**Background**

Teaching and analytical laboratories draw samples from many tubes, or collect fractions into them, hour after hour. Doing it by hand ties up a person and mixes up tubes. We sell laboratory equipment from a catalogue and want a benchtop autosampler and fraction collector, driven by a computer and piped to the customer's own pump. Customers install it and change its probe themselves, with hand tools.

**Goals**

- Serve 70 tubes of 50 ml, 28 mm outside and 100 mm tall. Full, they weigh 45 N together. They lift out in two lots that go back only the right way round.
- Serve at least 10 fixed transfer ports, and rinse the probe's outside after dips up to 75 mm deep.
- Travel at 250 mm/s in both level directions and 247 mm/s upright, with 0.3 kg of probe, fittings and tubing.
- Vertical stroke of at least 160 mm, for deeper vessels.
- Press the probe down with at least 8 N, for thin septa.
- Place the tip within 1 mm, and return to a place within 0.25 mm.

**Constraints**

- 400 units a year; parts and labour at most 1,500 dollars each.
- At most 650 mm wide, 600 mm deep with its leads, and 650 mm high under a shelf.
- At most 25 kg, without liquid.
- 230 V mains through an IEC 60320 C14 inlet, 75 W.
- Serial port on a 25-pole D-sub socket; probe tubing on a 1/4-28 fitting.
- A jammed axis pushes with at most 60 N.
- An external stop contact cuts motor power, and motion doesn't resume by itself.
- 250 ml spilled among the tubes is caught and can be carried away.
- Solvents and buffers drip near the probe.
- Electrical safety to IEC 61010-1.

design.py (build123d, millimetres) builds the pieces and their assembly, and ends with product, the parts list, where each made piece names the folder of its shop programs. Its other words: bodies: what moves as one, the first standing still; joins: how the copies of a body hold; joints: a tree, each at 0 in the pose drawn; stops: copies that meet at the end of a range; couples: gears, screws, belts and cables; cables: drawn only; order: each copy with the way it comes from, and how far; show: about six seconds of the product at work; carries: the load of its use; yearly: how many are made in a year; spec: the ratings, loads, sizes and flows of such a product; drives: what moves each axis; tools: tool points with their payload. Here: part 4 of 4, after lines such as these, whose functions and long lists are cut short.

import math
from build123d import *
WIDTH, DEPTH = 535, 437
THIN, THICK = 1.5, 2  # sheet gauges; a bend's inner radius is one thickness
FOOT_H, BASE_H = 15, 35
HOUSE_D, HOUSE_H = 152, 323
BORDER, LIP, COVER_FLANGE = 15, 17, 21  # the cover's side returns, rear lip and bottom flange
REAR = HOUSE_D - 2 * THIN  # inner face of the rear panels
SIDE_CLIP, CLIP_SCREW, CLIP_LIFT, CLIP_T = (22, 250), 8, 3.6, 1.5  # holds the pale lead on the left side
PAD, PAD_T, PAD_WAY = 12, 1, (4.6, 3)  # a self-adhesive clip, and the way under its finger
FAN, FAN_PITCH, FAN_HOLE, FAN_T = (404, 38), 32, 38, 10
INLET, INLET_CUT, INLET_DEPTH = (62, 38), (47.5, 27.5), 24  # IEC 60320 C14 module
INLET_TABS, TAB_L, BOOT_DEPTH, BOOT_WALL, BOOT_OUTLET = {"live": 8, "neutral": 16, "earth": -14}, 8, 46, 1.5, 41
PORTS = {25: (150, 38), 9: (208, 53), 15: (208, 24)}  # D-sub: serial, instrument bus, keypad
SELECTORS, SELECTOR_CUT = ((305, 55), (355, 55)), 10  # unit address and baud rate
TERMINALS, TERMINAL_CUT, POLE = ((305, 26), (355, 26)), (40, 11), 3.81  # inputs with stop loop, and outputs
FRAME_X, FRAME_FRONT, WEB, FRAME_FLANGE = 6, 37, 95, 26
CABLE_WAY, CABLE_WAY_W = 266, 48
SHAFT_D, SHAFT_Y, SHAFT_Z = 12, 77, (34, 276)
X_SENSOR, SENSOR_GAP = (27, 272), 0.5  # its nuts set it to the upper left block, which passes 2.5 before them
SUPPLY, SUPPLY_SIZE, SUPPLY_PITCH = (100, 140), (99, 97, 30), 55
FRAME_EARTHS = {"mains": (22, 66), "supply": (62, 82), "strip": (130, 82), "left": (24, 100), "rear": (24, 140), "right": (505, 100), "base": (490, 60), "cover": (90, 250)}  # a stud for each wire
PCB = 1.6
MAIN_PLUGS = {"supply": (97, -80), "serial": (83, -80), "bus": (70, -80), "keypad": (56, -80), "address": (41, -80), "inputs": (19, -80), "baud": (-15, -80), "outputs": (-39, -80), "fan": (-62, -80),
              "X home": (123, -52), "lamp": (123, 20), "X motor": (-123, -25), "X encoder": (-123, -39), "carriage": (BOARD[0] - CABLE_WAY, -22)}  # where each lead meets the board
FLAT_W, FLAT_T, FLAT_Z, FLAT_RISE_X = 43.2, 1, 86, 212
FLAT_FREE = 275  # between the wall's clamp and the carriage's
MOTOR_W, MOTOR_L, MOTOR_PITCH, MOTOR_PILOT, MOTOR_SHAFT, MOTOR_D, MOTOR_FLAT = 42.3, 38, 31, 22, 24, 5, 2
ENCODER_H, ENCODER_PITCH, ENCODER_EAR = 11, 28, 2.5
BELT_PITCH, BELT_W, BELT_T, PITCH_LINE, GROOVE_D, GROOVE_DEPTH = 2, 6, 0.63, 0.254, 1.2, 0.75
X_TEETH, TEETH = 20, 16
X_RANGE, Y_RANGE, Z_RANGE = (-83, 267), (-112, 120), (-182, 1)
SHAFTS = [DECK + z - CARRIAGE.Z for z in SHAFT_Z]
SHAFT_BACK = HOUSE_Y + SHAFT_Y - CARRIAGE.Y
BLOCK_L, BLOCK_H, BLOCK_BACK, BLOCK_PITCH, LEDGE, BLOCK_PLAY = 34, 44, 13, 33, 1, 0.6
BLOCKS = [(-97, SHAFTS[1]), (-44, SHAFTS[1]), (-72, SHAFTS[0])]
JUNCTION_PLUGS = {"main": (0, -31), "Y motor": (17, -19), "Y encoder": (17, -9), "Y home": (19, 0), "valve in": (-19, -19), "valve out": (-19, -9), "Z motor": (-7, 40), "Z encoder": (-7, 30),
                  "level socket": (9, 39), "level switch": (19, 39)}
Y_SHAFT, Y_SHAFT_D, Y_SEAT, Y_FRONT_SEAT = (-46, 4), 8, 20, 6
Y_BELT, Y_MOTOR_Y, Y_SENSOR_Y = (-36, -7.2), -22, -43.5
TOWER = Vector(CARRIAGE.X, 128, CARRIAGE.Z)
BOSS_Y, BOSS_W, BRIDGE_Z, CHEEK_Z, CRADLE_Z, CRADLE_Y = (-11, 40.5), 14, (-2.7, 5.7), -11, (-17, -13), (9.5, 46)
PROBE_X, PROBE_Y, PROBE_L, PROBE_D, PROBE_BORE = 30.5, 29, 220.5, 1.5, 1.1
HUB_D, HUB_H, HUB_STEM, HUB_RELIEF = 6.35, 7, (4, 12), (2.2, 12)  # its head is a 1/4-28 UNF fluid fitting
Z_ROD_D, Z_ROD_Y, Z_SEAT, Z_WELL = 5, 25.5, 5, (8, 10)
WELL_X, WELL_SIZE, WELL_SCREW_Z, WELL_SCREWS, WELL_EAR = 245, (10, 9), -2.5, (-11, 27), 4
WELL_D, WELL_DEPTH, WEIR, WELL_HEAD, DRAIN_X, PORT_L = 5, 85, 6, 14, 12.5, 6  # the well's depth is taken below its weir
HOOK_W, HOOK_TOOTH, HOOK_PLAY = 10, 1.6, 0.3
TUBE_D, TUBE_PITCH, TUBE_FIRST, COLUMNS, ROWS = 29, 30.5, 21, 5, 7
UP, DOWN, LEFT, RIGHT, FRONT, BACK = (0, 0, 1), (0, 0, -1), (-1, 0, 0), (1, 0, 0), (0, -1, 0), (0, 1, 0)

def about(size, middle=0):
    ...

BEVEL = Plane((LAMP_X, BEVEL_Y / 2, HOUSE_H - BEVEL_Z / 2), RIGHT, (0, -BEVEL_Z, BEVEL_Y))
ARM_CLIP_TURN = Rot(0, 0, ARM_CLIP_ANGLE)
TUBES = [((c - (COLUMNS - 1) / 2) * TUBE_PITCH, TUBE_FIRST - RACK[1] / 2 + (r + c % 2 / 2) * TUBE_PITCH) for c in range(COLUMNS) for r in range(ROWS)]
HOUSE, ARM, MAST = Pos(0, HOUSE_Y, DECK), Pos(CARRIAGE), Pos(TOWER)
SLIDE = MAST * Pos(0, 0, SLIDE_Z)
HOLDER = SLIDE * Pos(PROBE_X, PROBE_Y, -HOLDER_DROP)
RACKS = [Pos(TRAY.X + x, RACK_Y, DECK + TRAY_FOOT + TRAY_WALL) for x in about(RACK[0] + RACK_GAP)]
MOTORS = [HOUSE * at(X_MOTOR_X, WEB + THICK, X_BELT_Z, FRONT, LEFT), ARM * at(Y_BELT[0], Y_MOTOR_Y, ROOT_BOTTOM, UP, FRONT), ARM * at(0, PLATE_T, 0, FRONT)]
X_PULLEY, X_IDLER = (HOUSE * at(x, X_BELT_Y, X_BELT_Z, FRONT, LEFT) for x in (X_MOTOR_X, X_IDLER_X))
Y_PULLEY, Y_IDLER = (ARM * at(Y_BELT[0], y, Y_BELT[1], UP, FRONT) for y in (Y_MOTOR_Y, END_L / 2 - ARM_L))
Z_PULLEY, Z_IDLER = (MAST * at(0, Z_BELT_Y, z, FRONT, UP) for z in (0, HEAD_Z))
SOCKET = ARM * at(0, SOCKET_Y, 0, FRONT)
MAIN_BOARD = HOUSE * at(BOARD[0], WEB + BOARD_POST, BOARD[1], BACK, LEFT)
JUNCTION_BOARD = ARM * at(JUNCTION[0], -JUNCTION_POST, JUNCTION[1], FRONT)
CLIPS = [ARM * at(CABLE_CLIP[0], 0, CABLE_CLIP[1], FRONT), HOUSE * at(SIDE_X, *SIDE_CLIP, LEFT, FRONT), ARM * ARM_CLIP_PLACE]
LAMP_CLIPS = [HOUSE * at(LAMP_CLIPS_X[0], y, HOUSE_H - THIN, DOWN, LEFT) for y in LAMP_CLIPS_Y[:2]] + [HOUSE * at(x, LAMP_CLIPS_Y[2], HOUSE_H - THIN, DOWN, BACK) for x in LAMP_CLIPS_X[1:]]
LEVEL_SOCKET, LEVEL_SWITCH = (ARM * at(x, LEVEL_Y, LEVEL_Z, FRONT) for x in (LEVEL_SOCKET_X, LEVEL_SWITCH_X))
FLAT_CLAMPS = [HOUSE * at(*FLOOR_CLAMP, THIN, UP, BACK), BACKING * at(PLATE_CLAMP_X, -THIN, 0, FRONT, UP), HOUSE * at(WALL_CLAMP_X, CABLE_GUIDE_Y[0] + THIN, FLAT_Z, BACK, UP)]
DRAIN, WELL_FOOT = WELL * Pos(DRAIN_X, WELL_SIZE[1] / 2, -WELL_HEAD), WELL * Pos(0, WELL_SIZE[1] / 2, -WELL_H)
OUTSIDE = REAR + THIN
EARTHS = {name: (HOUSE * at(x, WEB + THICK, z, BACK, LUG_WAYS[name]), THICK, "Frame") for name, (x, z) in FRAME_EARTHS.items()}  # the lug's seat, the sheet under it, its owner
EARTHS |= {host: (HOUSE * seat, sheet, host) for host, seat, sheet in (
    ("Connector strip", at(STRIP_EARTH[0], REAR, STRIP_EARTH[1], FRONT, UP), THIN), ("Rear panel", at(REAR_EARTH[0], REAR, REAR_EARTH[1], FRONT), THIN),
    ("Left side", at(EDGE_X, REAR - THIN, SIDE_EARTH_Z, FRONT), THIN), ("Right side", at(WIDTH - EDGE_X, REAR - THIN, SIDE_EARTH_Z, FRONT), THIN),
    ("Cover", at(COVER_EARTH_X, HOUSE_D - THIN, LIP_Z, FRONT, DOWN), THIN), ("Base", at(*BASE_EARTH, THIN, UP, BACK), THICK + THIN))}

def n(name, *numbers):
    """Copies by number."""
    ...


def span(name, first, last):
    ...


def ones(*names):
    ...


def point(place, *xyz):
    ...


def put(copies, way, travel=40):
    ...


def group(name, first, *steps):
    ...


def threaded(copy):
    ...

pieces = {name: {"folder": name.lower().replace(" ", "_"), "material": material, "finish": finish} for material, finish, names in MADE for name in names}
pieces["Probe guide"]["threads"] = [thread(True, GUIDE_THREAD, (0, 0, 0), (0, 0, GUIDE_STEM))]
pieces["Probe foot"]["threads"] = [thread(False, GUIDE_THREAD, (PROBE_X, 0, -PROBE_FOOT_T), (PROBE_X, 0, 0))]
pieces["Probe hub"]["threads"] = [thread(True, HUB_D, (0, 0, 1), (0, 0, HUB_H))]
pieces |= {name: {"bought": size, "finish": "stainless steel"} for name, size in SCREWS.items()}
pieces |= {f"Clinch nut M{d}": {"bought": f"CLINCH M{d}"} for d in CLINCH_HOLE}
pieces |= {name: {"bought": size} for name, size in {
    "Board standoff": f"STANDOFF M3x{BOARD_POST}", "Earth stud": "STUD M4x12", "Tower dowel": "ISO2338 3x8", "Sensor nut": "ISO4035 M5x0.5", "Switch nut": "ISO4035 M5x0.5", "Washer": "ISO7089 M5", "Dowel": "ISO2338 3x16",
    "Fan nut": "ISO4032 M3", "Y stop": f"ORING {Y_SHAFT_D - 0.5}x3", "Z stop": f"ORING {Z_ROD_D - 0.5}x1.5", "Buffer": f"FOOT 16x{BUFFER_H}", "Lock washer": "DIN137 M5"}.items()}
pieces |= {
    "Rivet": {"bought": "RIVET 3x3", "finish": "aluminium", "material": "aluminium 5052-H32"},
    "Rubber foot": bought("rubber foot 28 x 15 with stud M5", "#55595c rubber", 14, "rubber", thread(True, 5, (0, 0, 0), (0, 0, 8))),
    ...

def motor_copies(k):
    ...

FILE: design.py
bodies = {
    "frame": ones("Base"),
    "carriage": ones("Carriage plate", "Belt post", "Belt clamp", "Junction board", "Arm root", "Arm", "Y shaft", "End block", "Idler pin", "Idler race", "Y belt", "Cover plate", "Rod plug")
    + ones("Y jack screw", "Cable backing", "Clip screw") + n("Flat cable clamp", 2) + n("Carriage clamp screw", 1, 2) + n("Cable clip", 1, 3) + n("Cable screw", 1, 2, 5)
    + ones("Socket bracket", "Level socket", "Socket nut", "Level switch", "Switch nut") + n("Socket bracket screw", 1, 2)
    + span("Bearing block", 1, 3) + span("Ball bushing", 1, 3) + span("Block screw", 1, 6) + n("Post screw", 1, 2) + n("Clamp screw", 1, 2) + span("Board spacer", 1, 4) + span("Long pan screw", 1, 4)
    + n("Dowel", 1, 2) + n("Root screw", 1, 2) + span("Arm screw", 1, 3) + n("Y stop", 1, 2) + span("Button screw", 1, 5) + n("Home sensor", 2) + n("Sensor nut", 3, 4) + motor_copies(2) + motor_copies(3) + span("Motor screw", 1, 8),
    "slider": ones("Slider", "Glide pin", "Upper glide", "Probe foot", "Lock washer", "Probe guide", "Tower base", "Rod bush", "Z belt", "Z rod", "Tower", "Tower cap", "Idler head", "Z jack screw", "Lock screw") + n("Y bush", 1, 2) + n("Belt clamp", 2) + n("Clamp screw", 3, 4)
    + n("Preload plunger", 1, 2) + n("Tower dowel", 1, 2) + n("Foot screw", 1, 2) + n("Tower screw", 1, 2) + n("Bearing outer ring", 1, 2) + n("Z stop", 1, 2) + n("Dowel", 3) + n("Idler race", 2) + span("Tube screw", 1, 3) + n("Valve bolt", 1, 2) + n("Bolt cover", 1, 2)
    + n("Adhesive clip", 5),
    "probe": ones("Z slide", "Z bush", "Z top bush", "Probe holder", "Holder thumbscrew", "Probe thumbscrew", "Probe", "Probe hub", "Tubing nut") + n("Glide pin", 2) + n("Preload plunger", 3) + n("Belt clamp", 3) + n("Clamp screw", 5, 6),
    "X rotor": ones("Rotor", "Code wheel", "X pulley", "Set screw"),
    "Y rotor": n("Rotor", 2) + n("Code wheel", 2) + ones("Y pulley") + n("Set screw", 2),
    "Z rotor": n("Rotor", 3) + n("Code wheel", 3) + ones("Drive socket", "Ball plunger", "Control rod") + n("Set screw", 3),
    "Z pulley": ones("Z pulley") + n("Bearing inner ring", 1, 2),
    "X idler": ones("X idler"),
    "Y idler": n("Idler", 1),
    "Z idler": n("Idler", 2),
}

CLINCHED = {"Base-1": span("Clinch nut M5", 1, 3) + ones("Clinch nut M6") + n("Clinch nut M3", 9, 10), "Cover-1": span("Clinch nut M4", 1, 3) + span("Clinch nut M4", 7, 10) + span("Clinch nut M3", 1, 4),
            "Frame-1": span("Clinch nut M4", 4, 6) + span("Clinch nut M3", 5, 8) + span("Board standoff", 1, 6), "Left side-1": span("Clinch nut M4", 11, 14) + n("Clinch nut M3", 13), "Right side-1": span("Clinch nut M4", 15, 18),
            "Rear panel-1": n("Clinch nut M4", 19, 20) + n("Clinch nut M5", 4), "Cable guide-1": n("Clinch nut M3", 11, 12)}
PRESSED = CLINCHED | {"Slider-1": n("Y bush", 1, 2) + ones("Glide pin") + n("Tower dowel", 1, 2), "Z slide-1": ones("Z bush", "Z top bush") + n("Glide pin", 2),
                      "Mains inlet-1": ones("Inlet boot"), "Arm root-1": n("Dowel", 1, 2), "End block-1": ones("Idler pin"),
                      "Idler pin-1": n("Idler race", 1), "Idler head-1": n("Dowel", 3), "Dowel-3": n("Idler race", 2),
                      "Z pulley-1": n("Bearing inner ring", 1, 2), "Y shaft-1": n("Y stop", 1, 2), "Z rod-1": n("Z stop", 1, 2)}
PRESSED |= {f"Rotor-{k}": n("Code wheel", k) for k in (1, 2, 3)} | {f"Valve bolt-{k}": n("Bolt cover", k) for k in (1, 2)}
joins = [[copy, host, "press"] for host, copies in PRESSED.items() for copy in copies]
joins += [[f"Earth stud-{k}", f"{host}-1", "press"] for k, (*_, host) in enumerate(EARTHS.values(), 1)]
joins += [[f"Preload plunger-{k}", host, "glue"] for k, host in enumerate(ones("Slider", "Slider", "Z slide"), 1)]  # retaining compound
joins += [[f"Ball bushing-{k}", f"Bearing block-{k}", "glue"] for k in (1, 2, 3)] + [["Ball plunger-1", "Drive socket-1", "glue"]]  # retaining compound
joins += [["Control rod-1", "Ball plunger-1", "snap"], ["Stop link-1", "Terminal block-1", "press"]]  # the terminals' own springs hold the link
joins += [[copy, "Connector strip-1", "snap"] for copy in ones("Mains inlet") + n("Selector", 1, 2) + n("Terminal block", 1, 2)]
joins += [[copy, "Cover-1", "glue"] for copy in span("Adhesive clip", 1, 4)] + [["Adhesive clip-5", "Tower-1", "glue"]]
joins += [["Side plug-1", "Right side-1", "snap"], ["Lamp-1", "Cover-1", "snap"], ["Probe-1", "Probe hub-1", "solder"],  # silver brazed
          ["Buffer-1", "Frame-1", "glue"], ["Buffer-2", "Frame-1", "glue"],
          ["Tower cap-1", "Tower-1", "glue"], ["Tray-1", "Base-1", "rests"], ["Rack shell-1", "Tray-1", "rests"], ["Rack shell-2", "Tray-1", "rests"]]


def hinge(name, on, place, axis):
    return {"name": name, "type": "hinge", "on": on, "moves": name, "at": point(place), "axis": list(axis)}


def motor_steps(k, back):
    return [put(n("Code wheel", k), back, 15), put(n("Encoder", k), back, 15), put(n("Encoder screw", 2 * k - 1, 2 * k), back, 15)]


def earth(kind, *names):
    return n(f"Earth {kind}", *[list(EARTHS).index(name) + 1 for name in names])


def earth_steps(way, *names):
    """Studs go through from the far side; lugs and nuts follow."""
    return [put(earth("stud", *names), [-v for v in way], 15), put(earth("lug", *names), way, 15), put(earth("nut", *names), way, 15)]


def rack_steps(k):
    first = 12 * k - 11
    return [group(f"rack {k}", f"Rack shell-{k}", put(n("Rack shelf", k), UP, 100), put(n("Rack plate", 2 * k), UP, 80), put(n("Rack plate", 2 * k - 1), UP),
                  put(span("Rivet", first, first + 5), FRONT, 15), put(span("Rivet", first + 6, first + 11), BACK, 15))]


order = [
    {"put": ["Base-1"]},
    {"put": [CLINCHED["Base-1"][0], CLINCHED["Base-1"][1]], "path": [[0, 0, 6], [WIDTH / 4, 0, 0], [0, 0, -BASE_H]]},
    {"put": CLINCHED["Base-1"][2:4], "path": [[0, 0, 6], [-WIDTH / 4, 0, 0], [0, 0, -BASE_H]]},
    put(span("Rubber foot", 1, 3) + ones("Levelling foot"), DOWN, 50),
    put(CLINCHED["Base-1"][4:] + earth("stud", "Base"), DOWN, 50),
    put("Housing floor-1", UP),
    *earth_steps(UP, "Base")[1:],
    put("Flat cable clamp-1", UP),
    put(n("Floor clamp screw", 1, 2), UP),
    group("X idler", "Idler carrier-1", put("Idler shim-1", FRONT), put(["X idler-1", "X idler race-1"], FRONT), put("Idler shim-2", FRONT), put("Idler screw-1", FRONT)),
    group("X drive", ["Stator-1", "Rotor-1"], *motor_steps(1, BACK), put("X pulley-1", FRONT), put("Set screw-1", DOWN, 15)),
    group("frame", "Frame-1", put(span("Clinch nut M4", 4, 6), UP, 10), put(span("Clinch nut M3", 5, 8), BACK, 10), put(span("Board standoff", 1, 6), FRONT),
          *earth_steps(BACK, *[name for name in FRAME_EARTHS if name != "cover"]), earth_steps(BACK, "cover")[0], put(n("Buffer", 1), RIGHT, 15), put(n("Buffer", 2), LEFT, 15),
          put("@X drive", BACK, 60), put(span("X motor screw", 1, 4), FRONT), put("Power supply-1", BACK), put(n("Supply screw", 1, 2), FRONT),
          put("Home sensor-1", BACK), put("Sensor nut-1", FRONT), put("Sensor nut-2", BACK), put("Main board-1", BACK), put(span("Board screw", 1, 6), BACK),
          put("@X idler", FRONT), put("Washer-1", BACK), put("Carrier screw-1", BACK), put("X jack screw-1", LEFT)),
    put("@frame", UP, 60),
    put(n("Foot bar", 1, 2), UP),
    put(span("Floor screw", 4, 10), DOWN),
    put(span("Shaft support", 1, 4), FRONT, 80),
    put(span("Support screw", 1, 4), LEFT),
    put(span("Support screw", 5, 8), RIGHT),
    *[group(f"block {k}", f"Bearing block-{k}", put(n("Ball bushing", k), RIGHT)) for k in (1, 2, 3)],
    group("Y drive", ["Stator-2", "Rotor-2"], *motor_steps(2, DOWN), put("Y pulley-1", UP), put("Set screw-2", RIGHT, 15)),
    group("Z drive", ["Stator-3", "Rotor-3"], *motor_steps(3, BACK), put("Drive socket-1", FRONT), put(n("Set screw", 3) + ones("Ball plunger"), UP, 15)),
    group("root", "Arm root-1", put(n("Dowel", 1, 2), BACK), put("@Y drive", DOWN), put(span("Motor screw", 1, 4), UP)),
    group("slider", "Slider-1", put("Y bush-1", FRONT), put("Y bush-2", BACK), put(ones("Glide pin", "Upper glide"), DOWN), put(n("Preload plunger", 1, 2) + n("Tower dowel", 1, 2), UP),
          put("Probe foot-1", DOWN), put(n("Foot screw", 1, 2), DOWN)),
    group("nose", "End block-1", put(["Idler-1", "Idler race-1"], DOWN), put("Idler pin-1", UP), put("Y jack screw-1", FRONT, 15)),
    group("level", "Socket bracket-1", put("Level socket-1", FRONT), put(ones("Socket nut", "Level switch"), BACK), put("Switch nut-1", FRONT)),
    group("carriage", "Carriage plate-1", *[put(f"@block {k}", BACK) for k in (1, 2, 3)], put(span("Block screw", 1, 6), FRONT), put("Belt post-1", BACK), put(n("Post screw", 1, 2), FRONT),
          put("@Z drive", BACK, 60), put(span("Motor screw", 5, 8), FRONT), put("@root", FRONT, 60), put(n("Root screw", 1, 2), BACK),
          put(span("Board spacer", 1, 4), FRONT), put("Junction board-1", FRONT), put(span("Long pan screw", 1, 4) + ones("Cable clip", "Cable backing"), FRONT), put(n("Cable screw", 1, 2, 5), FRONT),
          put("Flat cable clamp-2", FRONT), put(n("Carriage clamp screw", 1, 2), FRONT),
          put("Y shaft-1", FRONT), put("Y stop-1", FRONT, 320), put("@slider", FRONT, 200), put("Y stop-2", FRONT), put("@nose", FRONT), threaded("Y belt-1"),
          put("Belt clamp-2", RIGHT, 15), put(n("Clamp screw", 3, 4), RIGHT, 15), put("Arm-1", FRONT, 360), put(span("Arm screw", 1, 3), UP), put(n("Button screw", 1) + n("Home sensor", 2), DOWN), put("Sensor nut-3", UP), put("Sensor nut-4", DOWN),
          put("@level", UP), put(n("Socket bracket screw", 1, 2) + n("Cable clip", 3), UP), put("Clip screw-1", UP)),
    put("@carriage", FRONT, 150),
    put(n("X shaft", 1, 2), LEFT, 540),
    put(span("Shaft set screw", 1, 4), FRONT),
    threaded("X belt-1"),
    {"put": ["Belt clamp-1"], "path": [[0, 0, 25], [0, 80, 0]]},
    put(n("Clamp screw", 1, 2), UP, 120),
    put(n("Belt guard", 1, 2), FRONT),
    put(span("Button screw", 6, 9), FRONT),
    group("cable guide", "Cable guide-1", put(n("Clinch nut M3", 11, 12), FRONT, 10), put(n("Guide standoff", 1, 2), DOWN), put(n("Shelf screw", 1, 2), UP), put("Flat cable clamp-3", BACK), put(n("Cable screw", 3, 4), BACK)),
    put("@cable guide", FRONT, 60),
    put(n("Floor screw", 11, 12), DOWN),
    group("left side", "Left side-1", put(CLINCHED["Left side-1"][:4], FRONT, 10), put(CLINCHED["Left side-1"][4:], RIGHT, 10), *earth_steps(FRONT, "Left side")),
    group("right side", "Right side-1", put(CLINCHED["Right side-1"], FRONT, 10), *earth_steps(FRONT, "Right side"), put("Side plug-1", RIGHT)),
    put("@left side", BACK, 160),
    put("@right side", BACK, 160),
    put(n("Shaft screw", 1, 2), LEFT),
    put(n("Shaft screw", 3, 4), RIGHT),
    group("cover", "Cover-1", put(span("Clinch nut M4", 1, 3), UP, 10), put(CLINCHED["Cover-1"][3:], BACK, 10), *earth_steps(FRONT, "Cover"), put(ones("Lamp", "Lamp lens"), tuple(BEVEL.z_dir), 20),
          put(span("Adhesive clip", 1, 4), DOWN, 15)),
    put("@cover", FRONT, 470),
    put(span("Floor screw", 1, 3) + n("Button screw", 2), DOWN),
    *earth_steps(BACK, "cover")[1:],  # the cover's strap is fastened to the frame through the open rear
    put("Cable clip-2", LEFT),
    put("Cable screw-6", LEFT),
    group("strip", "Connector strip-1", *earth_steps(FRONT, "Connector strip"),
          put(ones("Mains inlet", "Fan guard") + n("Selector", 1, 2) + n("Terminal block", 1, 2), BACK), put(ones("Inlet boot", "Serial port", "Bus port", "Keypad port", "Fan"), FRONT),
          put(span("Jack screw", 1, 6) + span("Fan screw", 1, 4) + ones("Stop link"), BACK), put(span("Fan nut", 1, 4), FRONT, 15)),
    put("@strip", BACK, 60),
    put(n("Panel screw", 7, 8), BACK),  # all leads are connected now, through the open rear
    group("rear panel", "Rear panel-1", put(CLINCHED["Rear panel-1"], FRONT, 10), *earth_steps(FRONT, "Rear panel")),
    {"put": ["@rear panel"], "turn": {"at": point(HOUSE, 0, OUTSIDE, HOUSE_H - LIP), "axis": list(RIGHT), "angle": 6}, "path": [[0, 1.7, -16], [0, 40, 0]]},
    put(span("Panel screw", 1, 6) + n("Panel screw", 9, 10) + ones("Shipping screw"), BACK),
    group("Z pulley", "Z pulley-1", put(["Bearing outer ring-1", "Bearing inner ring-1"], BACK, 15), put(["Bearing outer ring-2", "Bearing inner ring-2"], FRONT, 15)),
    group("Z slide", "Z slide-1", put("Z bush-1", DOWN), put("Z top bush-1", UP), put("Glide pin-2", LEFT), put("Preload plunger-3", RIGHT)),
    group("head", "Idler head-1", put(["Idler-2", "Idler race-2"], DOWN), put("Dowel-3", FRONT), put("Z jack screw-1", UP, 15)),
    group("tube", "Tower-1", put("Tower cap-1", UP), put(n("Valve bolt", 1, 2), LEFT), put(n("Bolt cover", 1, 2), LEFT), put("Adhesive clip-5", BACK, 15)),
    group("tower", "Tower base-1", put("@Z pulley", FRONT), put("Rod bush-1", FRONT), put("Lock screw-1", DOWN, 15), put("Z rod-1", UP), put("Z stop-1", UP, 230), put("@Z slide", UP), put("Z stop-2", UP),
          put("@head", UP), threaded("Z belt-1"), put("Belt clamp-3", LEFT, 15), put(n("Clamp screw", 5, 6), LEFT, 15), put("@tube", UP, 240), put("Tube screw-1", FRONT), put(n("Tube screw", 2, 3), BACK)),
    put("@tower", UP, 60),
    put(n("Tower screw", 1, 2), DOWN),
    put("Control rod-1", FRONT, 340),
    put("Rod plug-1", FRONT),
    put("Cover plate-1", FRONT),
    put(span("Button screw", 3, 5), FRONT),
    put("Lock washer-1", DOWN),
    put("Probe guide-1", DOWN),
    put("Probe holder-1", BACK),
    put("Holder thumbscrew-1", FRONT),
    group("probe", "Probe-1", put("Probe hub-1", UP, 30)),
    put("@probe", UP, 260),
    put("Probe thumbscrew-1", FRONT),
    put("Tubing nut-1", UP),
    put(n("Standoff", 1, 2) + n("Tray bracket", 1, 2), FRONT),
    put(span("Standoff screw", 1, 4) + span("Bracket screw", 3, 6), FRONT),
    group("port bar", "Port bar-1", put("Rinse well-1", BACK), put(n("Bracket screw", 1, 2), BACK), put(ones("Drain nipple", "Well plug"), DOWN, 15)),
    put("@port bar", FRONT),
    put(n("Knurled screw", 1, 2), FRONT),
    {"put": ["Tray-1"], "path": [[0, 0, HOOK_TOOTH], [0, -280, 0]]},  # its hooks pass over the brackets' lips and drop behind them
    *rack_steps(1),
    *rack_steps(2),
    *[{"put": [f"@rack {k}"], "path": [[0, 0, 26], [0, -280, 0]]} for k in (1, 2)],  # over the tray's rim
]


def lead(d, finish, body, *stops):
    """A cable through (point, direction) stops; a stop may name another body first."""
    return {"d": d, "finish": finish, "through": [[stop[0] if len(stop) > 2 else body, list(stop[-2]), list(stop[-1])] for stop in stops]}


def main_plug(name, dx=0, dz=0):
    return point(MAIN_BOARD * Pos(-dx, dz), *MAIN_PLUGS[name], PCB + (9 if name == "carriage" else 3))


def junction_plug(name):
    return point(JUNCTION_BOARD, *JUNCTION_PLUGS[name], PCB + 7)


def motor_socket(k):
    return point(MOTORS[k], 0, MOTOR_W / 2 + 3, 4.5 - MOTOR_L)


def encoder_socket(k):
    return point(MOTORS[k], 0, 15, -MOTOR_L - ENCODER_H / 2)


def behind_strip(place, depth, dx=0, dz=0):
    return point(HOUSE, place[0] + dx, OUTSIDE - depth, place[1] + dz)


def supply_terminal(k):
    return point(HOUSE, SUPPLY[0] + 9.5 * k, WEB + THICK + 17, SUPPLY[1] - SUPPLY_SIZE[1] / 2 + 5)


def lug(name):
    return point(EARTHS[name][0], 0, -14, 2)


def in_clamp(k, along):
    return point(FLAT_CLAMPS[k], 0, along, FLAT_T / 2)


def in_clip(k, along):
    return point(CLIPS[k], 0, along, CLIP_LIFT)


def lamp_way(side):
    """One wire of the lamp's pair through its clips."""
    return [(point(clip, 0.75 * side, along, PAD_T + PAD_WAY[1] / 2), way) for clip, way in zip(LAMP_CLIPS, (BACK, BACK, RIGHT, RIGHT)) for along in about(PAD)]


def from_inlet(tab):
    """From a tab, up and out of the boot."""
    x = INLET_TABS[tab]
    return (behind_strip(INLET, INLET_DEPTH + TAB_L, x), FRONT), *[(behind_strip(INLET, BOOT_OUTLET, x, z), UP) for z in (9, 17)]


def flat_loop():
    """The flat cable from the wall's clamp to the carriage's."""
    (start, wall, z), (end, backing, _) = in_clamp(2, 0), in_clamp(1, 0)
    r = (backing - wall) / 2
    x = round((FLAT_FREE - math.pi * r + start + end) / 2, 2)
    return ((x, wall, z), RIGHT), ((x + r, wall + r, z), BACK), ((x, backing, z), LEFT)


def strip_lead(place, depth, plug, *between, d=2.5):
    return lead(d, GREY, "frame", (behind_strip(place, depth), FRONT), *between, (main_plug(plug), UP))


# Mains 100 to 240 V, 1.4 A at most: inlet, fuses and switch, then double-insulated brown and blue from the inlet's boot to the supply's covered terminals.
# Green and yellow goes from the inlet to a stud of its own on the frame. Supply, cover, sides, rear panel, strip, and floor with base each have a strap to another stud, all on bare seats.
# 24 V, 3.1 A from the supply to the main board, fused 2.5 A. Resettable fuses guard each thin lead: sensors 0.1 A, stop loop 0.1 A, fan and lamp 0.2 A.
# Motor rail 24 V: relay K5 and a transistor in series, each opened by the stop loop (the link on the input terminals, or a stop button in its place).
#   The transistor turns on after the contact and charges the rail at 1 A. K5 holds itself in; after a stop it stays out until a reset from keypad or host.
#   The controller reads the loop, the contact and the rail, and will not reset if either switch has stuck. The output relays and the 12 V drop with the rail.
#   Suppressor D6 keeps the open rail under the drivers' 33 V when an axis is pushed by hand and its motor generates.
# Four output contacts, free of potential: 30 V and 2 A each, as their plug, tracks and lead.
# 12 V, 1 A from converter U2: the switched output of 0.5 A, fused 0.75 A, which the pale lead takes to the carriage for the optional valve.
# 5 V, 1 A from converter U3: controller and serial drivers; through a fuse of 0.35 A the encoders, level detector and keypad.
# X motor: driver U4, 0.9 A, its own lead. X encoder and X home sensor: controller inputs, their own leads. There are no brakes.
# Y and Z motors: drivers U5 and U6, 0.65 and 0.29 A, on two cores a pole of the high-flex flat cable, then leads from the junction board.
#   Relay K6 on the main board has a changeover contact for each Z winding: held in, it joins the winding to U6; released, to the winding's own other end.
#   Its coil hangs on the motor rail through a transistor on U6's enable line, so a stop, a power cut or a switched-off driver shorts both windings.
# Y and Z encoders, Y home sensor and level detector: the same flat cable, a ground core beside each. Encoder lines pass a filter and a Schmitt trigger.
# The drivers' currents keep the stall forces under 50, 45 and 20 N; the controller stops an axis whose encoder falls behind. Z homes on its top stop.
# Z stalls with 12.5 N at the probe, which bears 14 N on a tube's rim and 30 N with its tip held in a port or a septum.
#   Only there is the full thrust allowed: on any other descent three counts of lag, 6 N at the probe, stop Z. On a rack's top plate the probe bears 8 N.
# The level socket and its switch have short leads to the junction board. The level lead leaves the socket straight forward through the slot, over the arm,
#   and rises in a free bow to the clip on the tower's back, and on to a ring under the probe's hub. It and the sample and drain tubing are accessories, and aren't fitted
GREY, EARTH_WIRE, PAIR = "#8c8f94 rubber", "#7fae2a rubber", ((-1, "#b02a20 rubber"), (1, "black rubber"))
ACROSS_ARM = point(ARM_CLIP_TURN, 0, 1, 0)
cables = [
    lead(3, "#6b4226 rubber", "frame", *from_inlet("live"), (supply_terminal(-2), UP)),
    lead(3, "#2a55b0 rubber", "frame", *from_inlet("neutral"), (supply_terminal(-1), UP)),
    lead(2, EARTH_WIRE, "frame", *from_inlet("earth"), (lug("mains"), LEFT)),
    lead(2, EARTH_WIRE, "frame", (lug("supply"), RIGHT), ((93, 388, 129), (1, 0.8, 0)), ((100, 399, 140), UP), (supply_terminal(0), UP)),
    lead(2, EARTH_WIRE, "frame", (lug("strip"), RIGHT), ((166, 402, 130), BACK), ((145, 421, 114), (-1, 0.5, -0.3)), (lug("Connector strip"), LEFT)),
    lead(2, EARTH_WIRE, "frame", (lug("left"), DOWN), ((20, 402, 124), BACK), ((16, 418, 142), (0, 0.5, 1)), (lug("Left side"), UP)),
    lead(2, EARTH_WIRE, "frame", (lug("rear"), UP), ((32, 415, 240), (0.3, 0.4, 1)), ((72, 428, 305), (0.5, 0, 1)), (lug("Rear panel"), UP)),
    lead(2, EARTH_WIRE, "frame", (lug("right"), DOWN), ((512, 402, 120), BACK), ((519, 418, 142), (0, 0.5, 1)), (lug("Right side"), UP)),
    lead(2, EARTH_WIRE, "frame", (lug("base"), DOWN), ((500, 402, 68), (0, 0.7, -0.7)), (lug("Base"), LEFT)),
    lead(2, EARTH_WIRE, "frame", (lug("cover"), UP), ((104, 412, 350), (0.5, 0.8, 0.5)), (lug("Cover"), RIGHT)),  # behind the frame; it is undone before the cover comes off
    *[lead(2, colour, "frame", (supply_terminal(1.5 - side / 2), DOWN), ((140, 402, 118 - 1.2 * side), RIGHT), ((240, 408, 116 - 1.2 * side), RIGHT), (main_plug("supply", 2 * side, 6), UP)) for side, colour in PAIR],
    strip_lead(PORTS[25], 11.5, "serial", ((172, 405, 100), RIGHT), ((255, 405, 108), RIGHT)),
    strip_lead(PORTS[9], 11.5, "bus", ((228, 408, 103), RIGHT), ((268, 408, 103), RIGHT)),
    strip_lead(PORTS[15], 11.5, "keypad", ((228, 408, 80), (1, 0, 0.2)), ((280, 407, 94), (1, 0, 0.4))),
    *[lead(2, GREY, "frame", (behind_strip(place, 12, side), FRONT), (main_plug(plug, side), UP)) for place, plug in zip(SELECTORS, ("address", "baud")) for side in (-2, 2)],
    strip_lead(TERMINALS[0], 12, "inputs", ((325, 402, 96), (0.5, 0, 1))),
    strip_lead(TERMINALS[1], 12, "outputs", ((378, 394, 96), (1, 0, 1)), d=5),  # ten cores of AWG 24 in a sleeve
    *[lead(1.4, colour, "frame", (point(HOUSE, FAN[0] + 7 + side, REAR - 8, FAN[1] + 20), UP), (main_plug("fan", side), UP)) for side, colour in PAIR],
    lead(2.5, "black rubber", "frame", (point(HOUSE, X_SENSOR[0], SHAFT_Y + BLOCK_BACK + SENSOR_GAP + 25, X_SENSOR[1]), BACK), ((40, 413, 318), (1, 0, -0.3)), ((150, 408, 280), (1, 0, -0.6)), ((205, 408, 195), (0.3, 0, -1)), (main_plug("X home"), RIGHT)),
    *[lead(1.4, colour, "frame", (point(HOUSE * BEVEL.location, side, 0, -10), tuple(-BEVEL.z_dir)), *lamp_way(-side),
           ((216, 416 - side, 350), DOWN), ((216, 413 - side, 255), DOWN), (main_plug("lamp", 0, side), RIGHT)) for side, colour in PAIR],
    lead(3, "black rubber", "frame", (motor_socket(0), DOWN), (main_plug("X motor"), LEFT)),
    lead(2.5, GREY, "frame", (encoder_socket(0), DOWN), ((503, 424, 200), DOWN), (main_plug("X encoder"), LEFT)),
    # The flat cable is folded at 45 degrees where it doesn't move: on both sides of the floor's clamp, before the wall's clamp and behind the carriage's.
    # Between these two it only rolls, at a radius of 17 or more: the loop's middle goes from x 265 to 440 over the X range, and stays on the wall.
    # Where it runs past the backing's end it springs back by 25 at most, in free air: the lower shaft lies 24 below it, and the web 22 behind it.
    lead(FLAT_T, GREY, "frame", (main_plug("carriage"), DOWN), ((CABLE_WAY, 419, 165), DOWN), ((CABLE_WAY, 419, 68), DOWN), ((CABLE_WAY, 404, 53), FRONT), ((CABLE_WAY, 364, 52.5), FRONT),
         (in_clamp(0, -6), LEFT), (in_clamp(0, 6), LEFT), ((FLAT_RISE_X, 322, 52.5), FRONT), ((FLAT_RISE_X, 293, 82), UP), ((FLAT_RISE_X, 293, 120), UP), (in_clamp(2, -14), RIGHT), (in_clamp(2, 7), RIGHT), *flat_loop(),
         ("carriage", in_clamp(1, -7), LEFT), ("carriage", in_clamp(1, 14), LEFT), ("carriage", (130, 334, 152), UP), ("carriage", (130, 334, 175), UP), ("carriage", (130, 321, 208), UP), ("carriage", junction_plug("main"), UP)),
    lead(3, "black rubber", "carriage", (motor_socket(1), RIGHT), ((222, 310, 220), DOWN), ((200, 303, 203), LEFT), ((155, 301, 215), (-0.5, 0, 1)), (junction_plug("Y motor"), BACK)),
    lead(2.5, GREY, "carriage", (encoder_socket(1), RIGHT), ((208, 312, 215), DOWN), ((196, 308, 204), LEFT), ((152, 298, 228), (-0.3, 0, 1)), (junction_plug("Y encoder"), BACK)),
    lead(2.5, "black rubber", "carriage", (point(ARM, 0, Y_SENSOR_Y, CRADLE_Z[0] - SENSOR_GAP - 25), DOWN), ((212, 295, 212), (-0.5, 0, -1)), ((190, 296, 199), LEFT), ((143, 295, 235), UP), (junction_plug("Y home"), BACK)),
    lead(3, "black rubber", "carriage", (motor_socket(2), UP), ((220, 360, 346), FRONT), ((216, 328, 350), (-0.3, -1, 0)), ((150, 304, 330), (-1, 0, -0.5)), (junction_plug("Z motor"), BACK)),
    lead(2.5, GREY, "carriage", (encoder_socket(2), UP), ((220, 386, 338), (0, -0.3, 1)), ((222, 360, 355), FRONT), ((216, 324, 355), (-0.3, -1, 0)), ((135, 298, 328), (-1, 0, -0.8)), (junction_plug("Z encoder"), BACK)),
    lead(1.8, "black rubber", "carriage", (point(LEVEL_SOCKET, 0, 0, -9), BACK), ((161, 312, 313), (-1, 0, -0.4)), ((144, 313, 302), (-1, 0, -1)), (junction_plug("level socket"), BACK)),
    *[lead(1.2, colour, "carriage", (point(LEVEL_SWITCH, 0, side, -THIN - 8), BACK), ((178, 317, 314 + side), LEFT), ((165, 317, 312 + side), (-1, 0, -0.3)), ((154 - side, 315, 303), (-0.6, 0, -1)),
           (point(JUNCTION_BOARD * Pos(-side, 0), *JUNCTION_PLUGS["level switch"], PCB + 7), BACK)) for side, colour in PAIR],
    # The pale lead crosses the arm between two clips, inside the housing and behind the tower's travel. From the arm it hangs close before the cover, behind the last tubes,
    # and in a bight beside the housing. From the clip on the arm to that on the left side it is 615 long; at the right end of X it needs 470.
    lead(4.5, "#d8d6c8 rubber", "carriage", (junction_plug("valve in"), FRONT), ((112, 300, 218), DOWN), ((150, 306, 190), RIGHT), ((210, 318, 190), RIGHT), (in_clip(0, -14), UP), (in_clip(0, 10), UP),
         ((250, 320, 290), (0, -0.6, 0.8)), ((240, 298, 306), (-0.7, -0.6, 0.3)), ((218, 291, 308), LEFT), ((196, 291, 308), LEFT), (in_clip(2, -4), ACROSS_ARM), (in_clip(2, 4), ACROSS_ARM),
         ((160, 270, 308), (-1, -0.4, -0.2)), ((138, 268, 295), (-1, 0, -0.9)), ("frame", (80, 278, 225), (-0.6, 0.05, -0.8)), ("frame", (19, 279, 135), (-0.55, 0, -0.8)),
         ("frame", (-8, 284, 96), (-0.4, 0.4, -0.8)), ("frame", (-16, 315, 62), (0, 1, -0.5)), ("frame", (-12, 350, 85), UP),
         ("frame", (-6, 315, 230), (0, -0.2, 1)), ("frame", in_clip(1, -10), UP), ("frame", in_clip(1, 8), UP), ("frame", (-4, 332, 334), BACK), ("frame", (-6, 385, 260), (0, 0.4, -1)),
         ("frame", (-6, 435, 120), (0.1, 0.4, -1)), ("frame", (60, 475, 45), RIGHT), ("frame", (335, 478, 62), (1, 0, 0.3)), ("frame", behind_strip(TERMINALS[1], -6, 15), FRONT)),
]


def tube(rack, column, row):
    """X and Y over one hole of a rack."""
    x, y, _ = point(RACKS[rack], *TUBES[column * ROWS + row], 0)
    return {"X": x - TOWER.X - PROBE_X, "Y": y - TOWER.Y - PROBE_Y}


DIP, RINSE_DIP = -102, -105  # the dip wets 80 of the probe in a full tube; the well washes 83
RINSE = {"X": WELL_X - TOWER.X - PROBE_X, "Y": point(WELL_FOOT)[1] - TOWER.Y - PROBE_Y}
product = {
    "name": "XYZ sample changer and fraction collector",
    "yearly": 400,
    "pieces": pieces,
    "bodies": bodies,
    "joins": joins,

    "joints": [
        {"name": "X", "type": "slide", "on": "frame", "moves": "carriage", "at": point(ARM, BLOCKS[2][0], SHAFT_BACK, SHAFTS[1]), "axis": list(RIGHT), "range": list(X_RANGE)},
        {"name": "Y", "type": "slide", "on": "carriage", "moves": "slider", "at": point(MAST, Y_SHAFT[0], sum(BOSS_Y) / 2, Y_SHAFT[1]), "axis": list(BACK), "range": list(Y_RANGE)},
        {"name": "Z", "type": "slide", "on": "slider", "moves": "probe", "at": point(SLIDE, 0, Z_ROD_Y, 0), "axis": list(UP), "range": list(Z_RANGE)},
        hinge("X rotor", "frame", X_PULLEY, BACK), hinge("X idler", "frame", X_IDLER, BACK),
        hinge("Y rotor", "carriage", Y_PULLEY, UP), hinge("Y idler", "carriage", Y_IDLER, UP),
        hinge("Z rotor", "carriage", SOCKET, BACK), hinge("Z pulley", "slider", Z_PULLEY, BACK), hinge("Z idler", "slider", Z_IDLER, BACK),
    ],
    "stops": [{"joint": "X", "at": end, "between": ["Carriage plate-1", f"Buffer-{k}"]} for k, end in enumerate(X_RANGE, 1)],
    "couples": [
        {"follows": "X rotor", "drive": "X", "ratio": 360 / (X_TEETH * BELT_PITCH), "between": ["X pulley-1", "Belt clamp-1"], "belt": "X belt-1"},
        {"follows": "X idler", "drive": "X rotor", "between": ["X idler-1", "X pulley-1"], "belt": "X belt-1"},
        {"follows": "Y rotor", "drive": "Y", "ratio": 360 / (TEETH * BELT_PITCH), "between": ["Y pulley-1", "Belt clamp-2"], "belt": "Y belt-1"},
        {"follows": "Y idler", "drive": "Y rotor", "between": ["Idler-1", "Y pulley-1"], "belt": "Y belt-1"},
        {"follows": "Z pulley", "drive": "Z", "ratio": 360 / (TEETH * BELT_PITCH), "between": ["Z pulley-1", "Belt clamp-3"], "belt": "Z belt-1"},
        {"follows": "Z idler", "drive": "Z pulley", "between": ["Idler-2", "Z pulley-1"], "belt": "Z belt-1"},
        {"follows": "Z rotor", "drive": "Z pulley", "ratio": 1, "between": ["Control rod-1", "Z pulley-1"]},
    ],
    "drives": [
        {"joint": "X", "by": ["Stator-1", "Rotor-1"], "rated": 20, "peak": 45, "speed": 250},
        {"joint": "Y", "by": ["Stator-2", "Rotor-2"], "rated": 20, "peak": 40, "speed": 250},
        {"joint": "Z", "by": ["Stator-3", "Rotor-3"], "rated": 16, "peak": 18, "speed": 247},  # at the belt: 15 N there give 10 N at the probe
    ],
    "tools": [{"on": "Probe-1", "at": point(HOLDER, 0, 0, HUB_H - PROBE_L), "payload_kg": 0.3}],  # the probe's tip
    "carries": [{"on": n("Rack shelf", 1, 2), "newtons": 45}],  # seventy full tubes of 50 ml
    "order": order,
    "cables": cables,
    "show": [{"move": tube(0, 0, 0), "seconds": 0.6}, {"move": {"Z": DIP}, "seconds": 0.6}, {"move": {"Z": 0}, "seconds": 0.6},
             {"move": tube(1, 4, 4), "seconds": 1.3}, {"move": {"Z": DIP}, "seconds": 0.6}, {"move": {"Z": 0}, "seconds": 0.6},
             {"move": RINSE, "seconds": 1}, {"move": {"Z": RINSE_DIP}, "seconds": 0.6}, {"move": {"Z": 0}, "seconds": 0.6}, {"move": {"X": 0, "Y": 0}, "seconds": 0.6}],
    "spec": {"size": [WIDTH, None, None], "grams": 18600 + 1400, "volts": 230, "watts": 75,
             "flows": [{"of": "water", "bar": 1, "in": point(HOLDER, 0, 0, HUB_H - 1), "out": point(HOLDER, 0, 0, HUB_H - PROBE_L + 1), "bore": 1},
                       {"of": "water", "bar": 0, "in": point(WELL_FOOT, 0, 0, PORT_L + 3), "out": point(DRAIN, 0, 0, -11), "bore": 3}]},
}
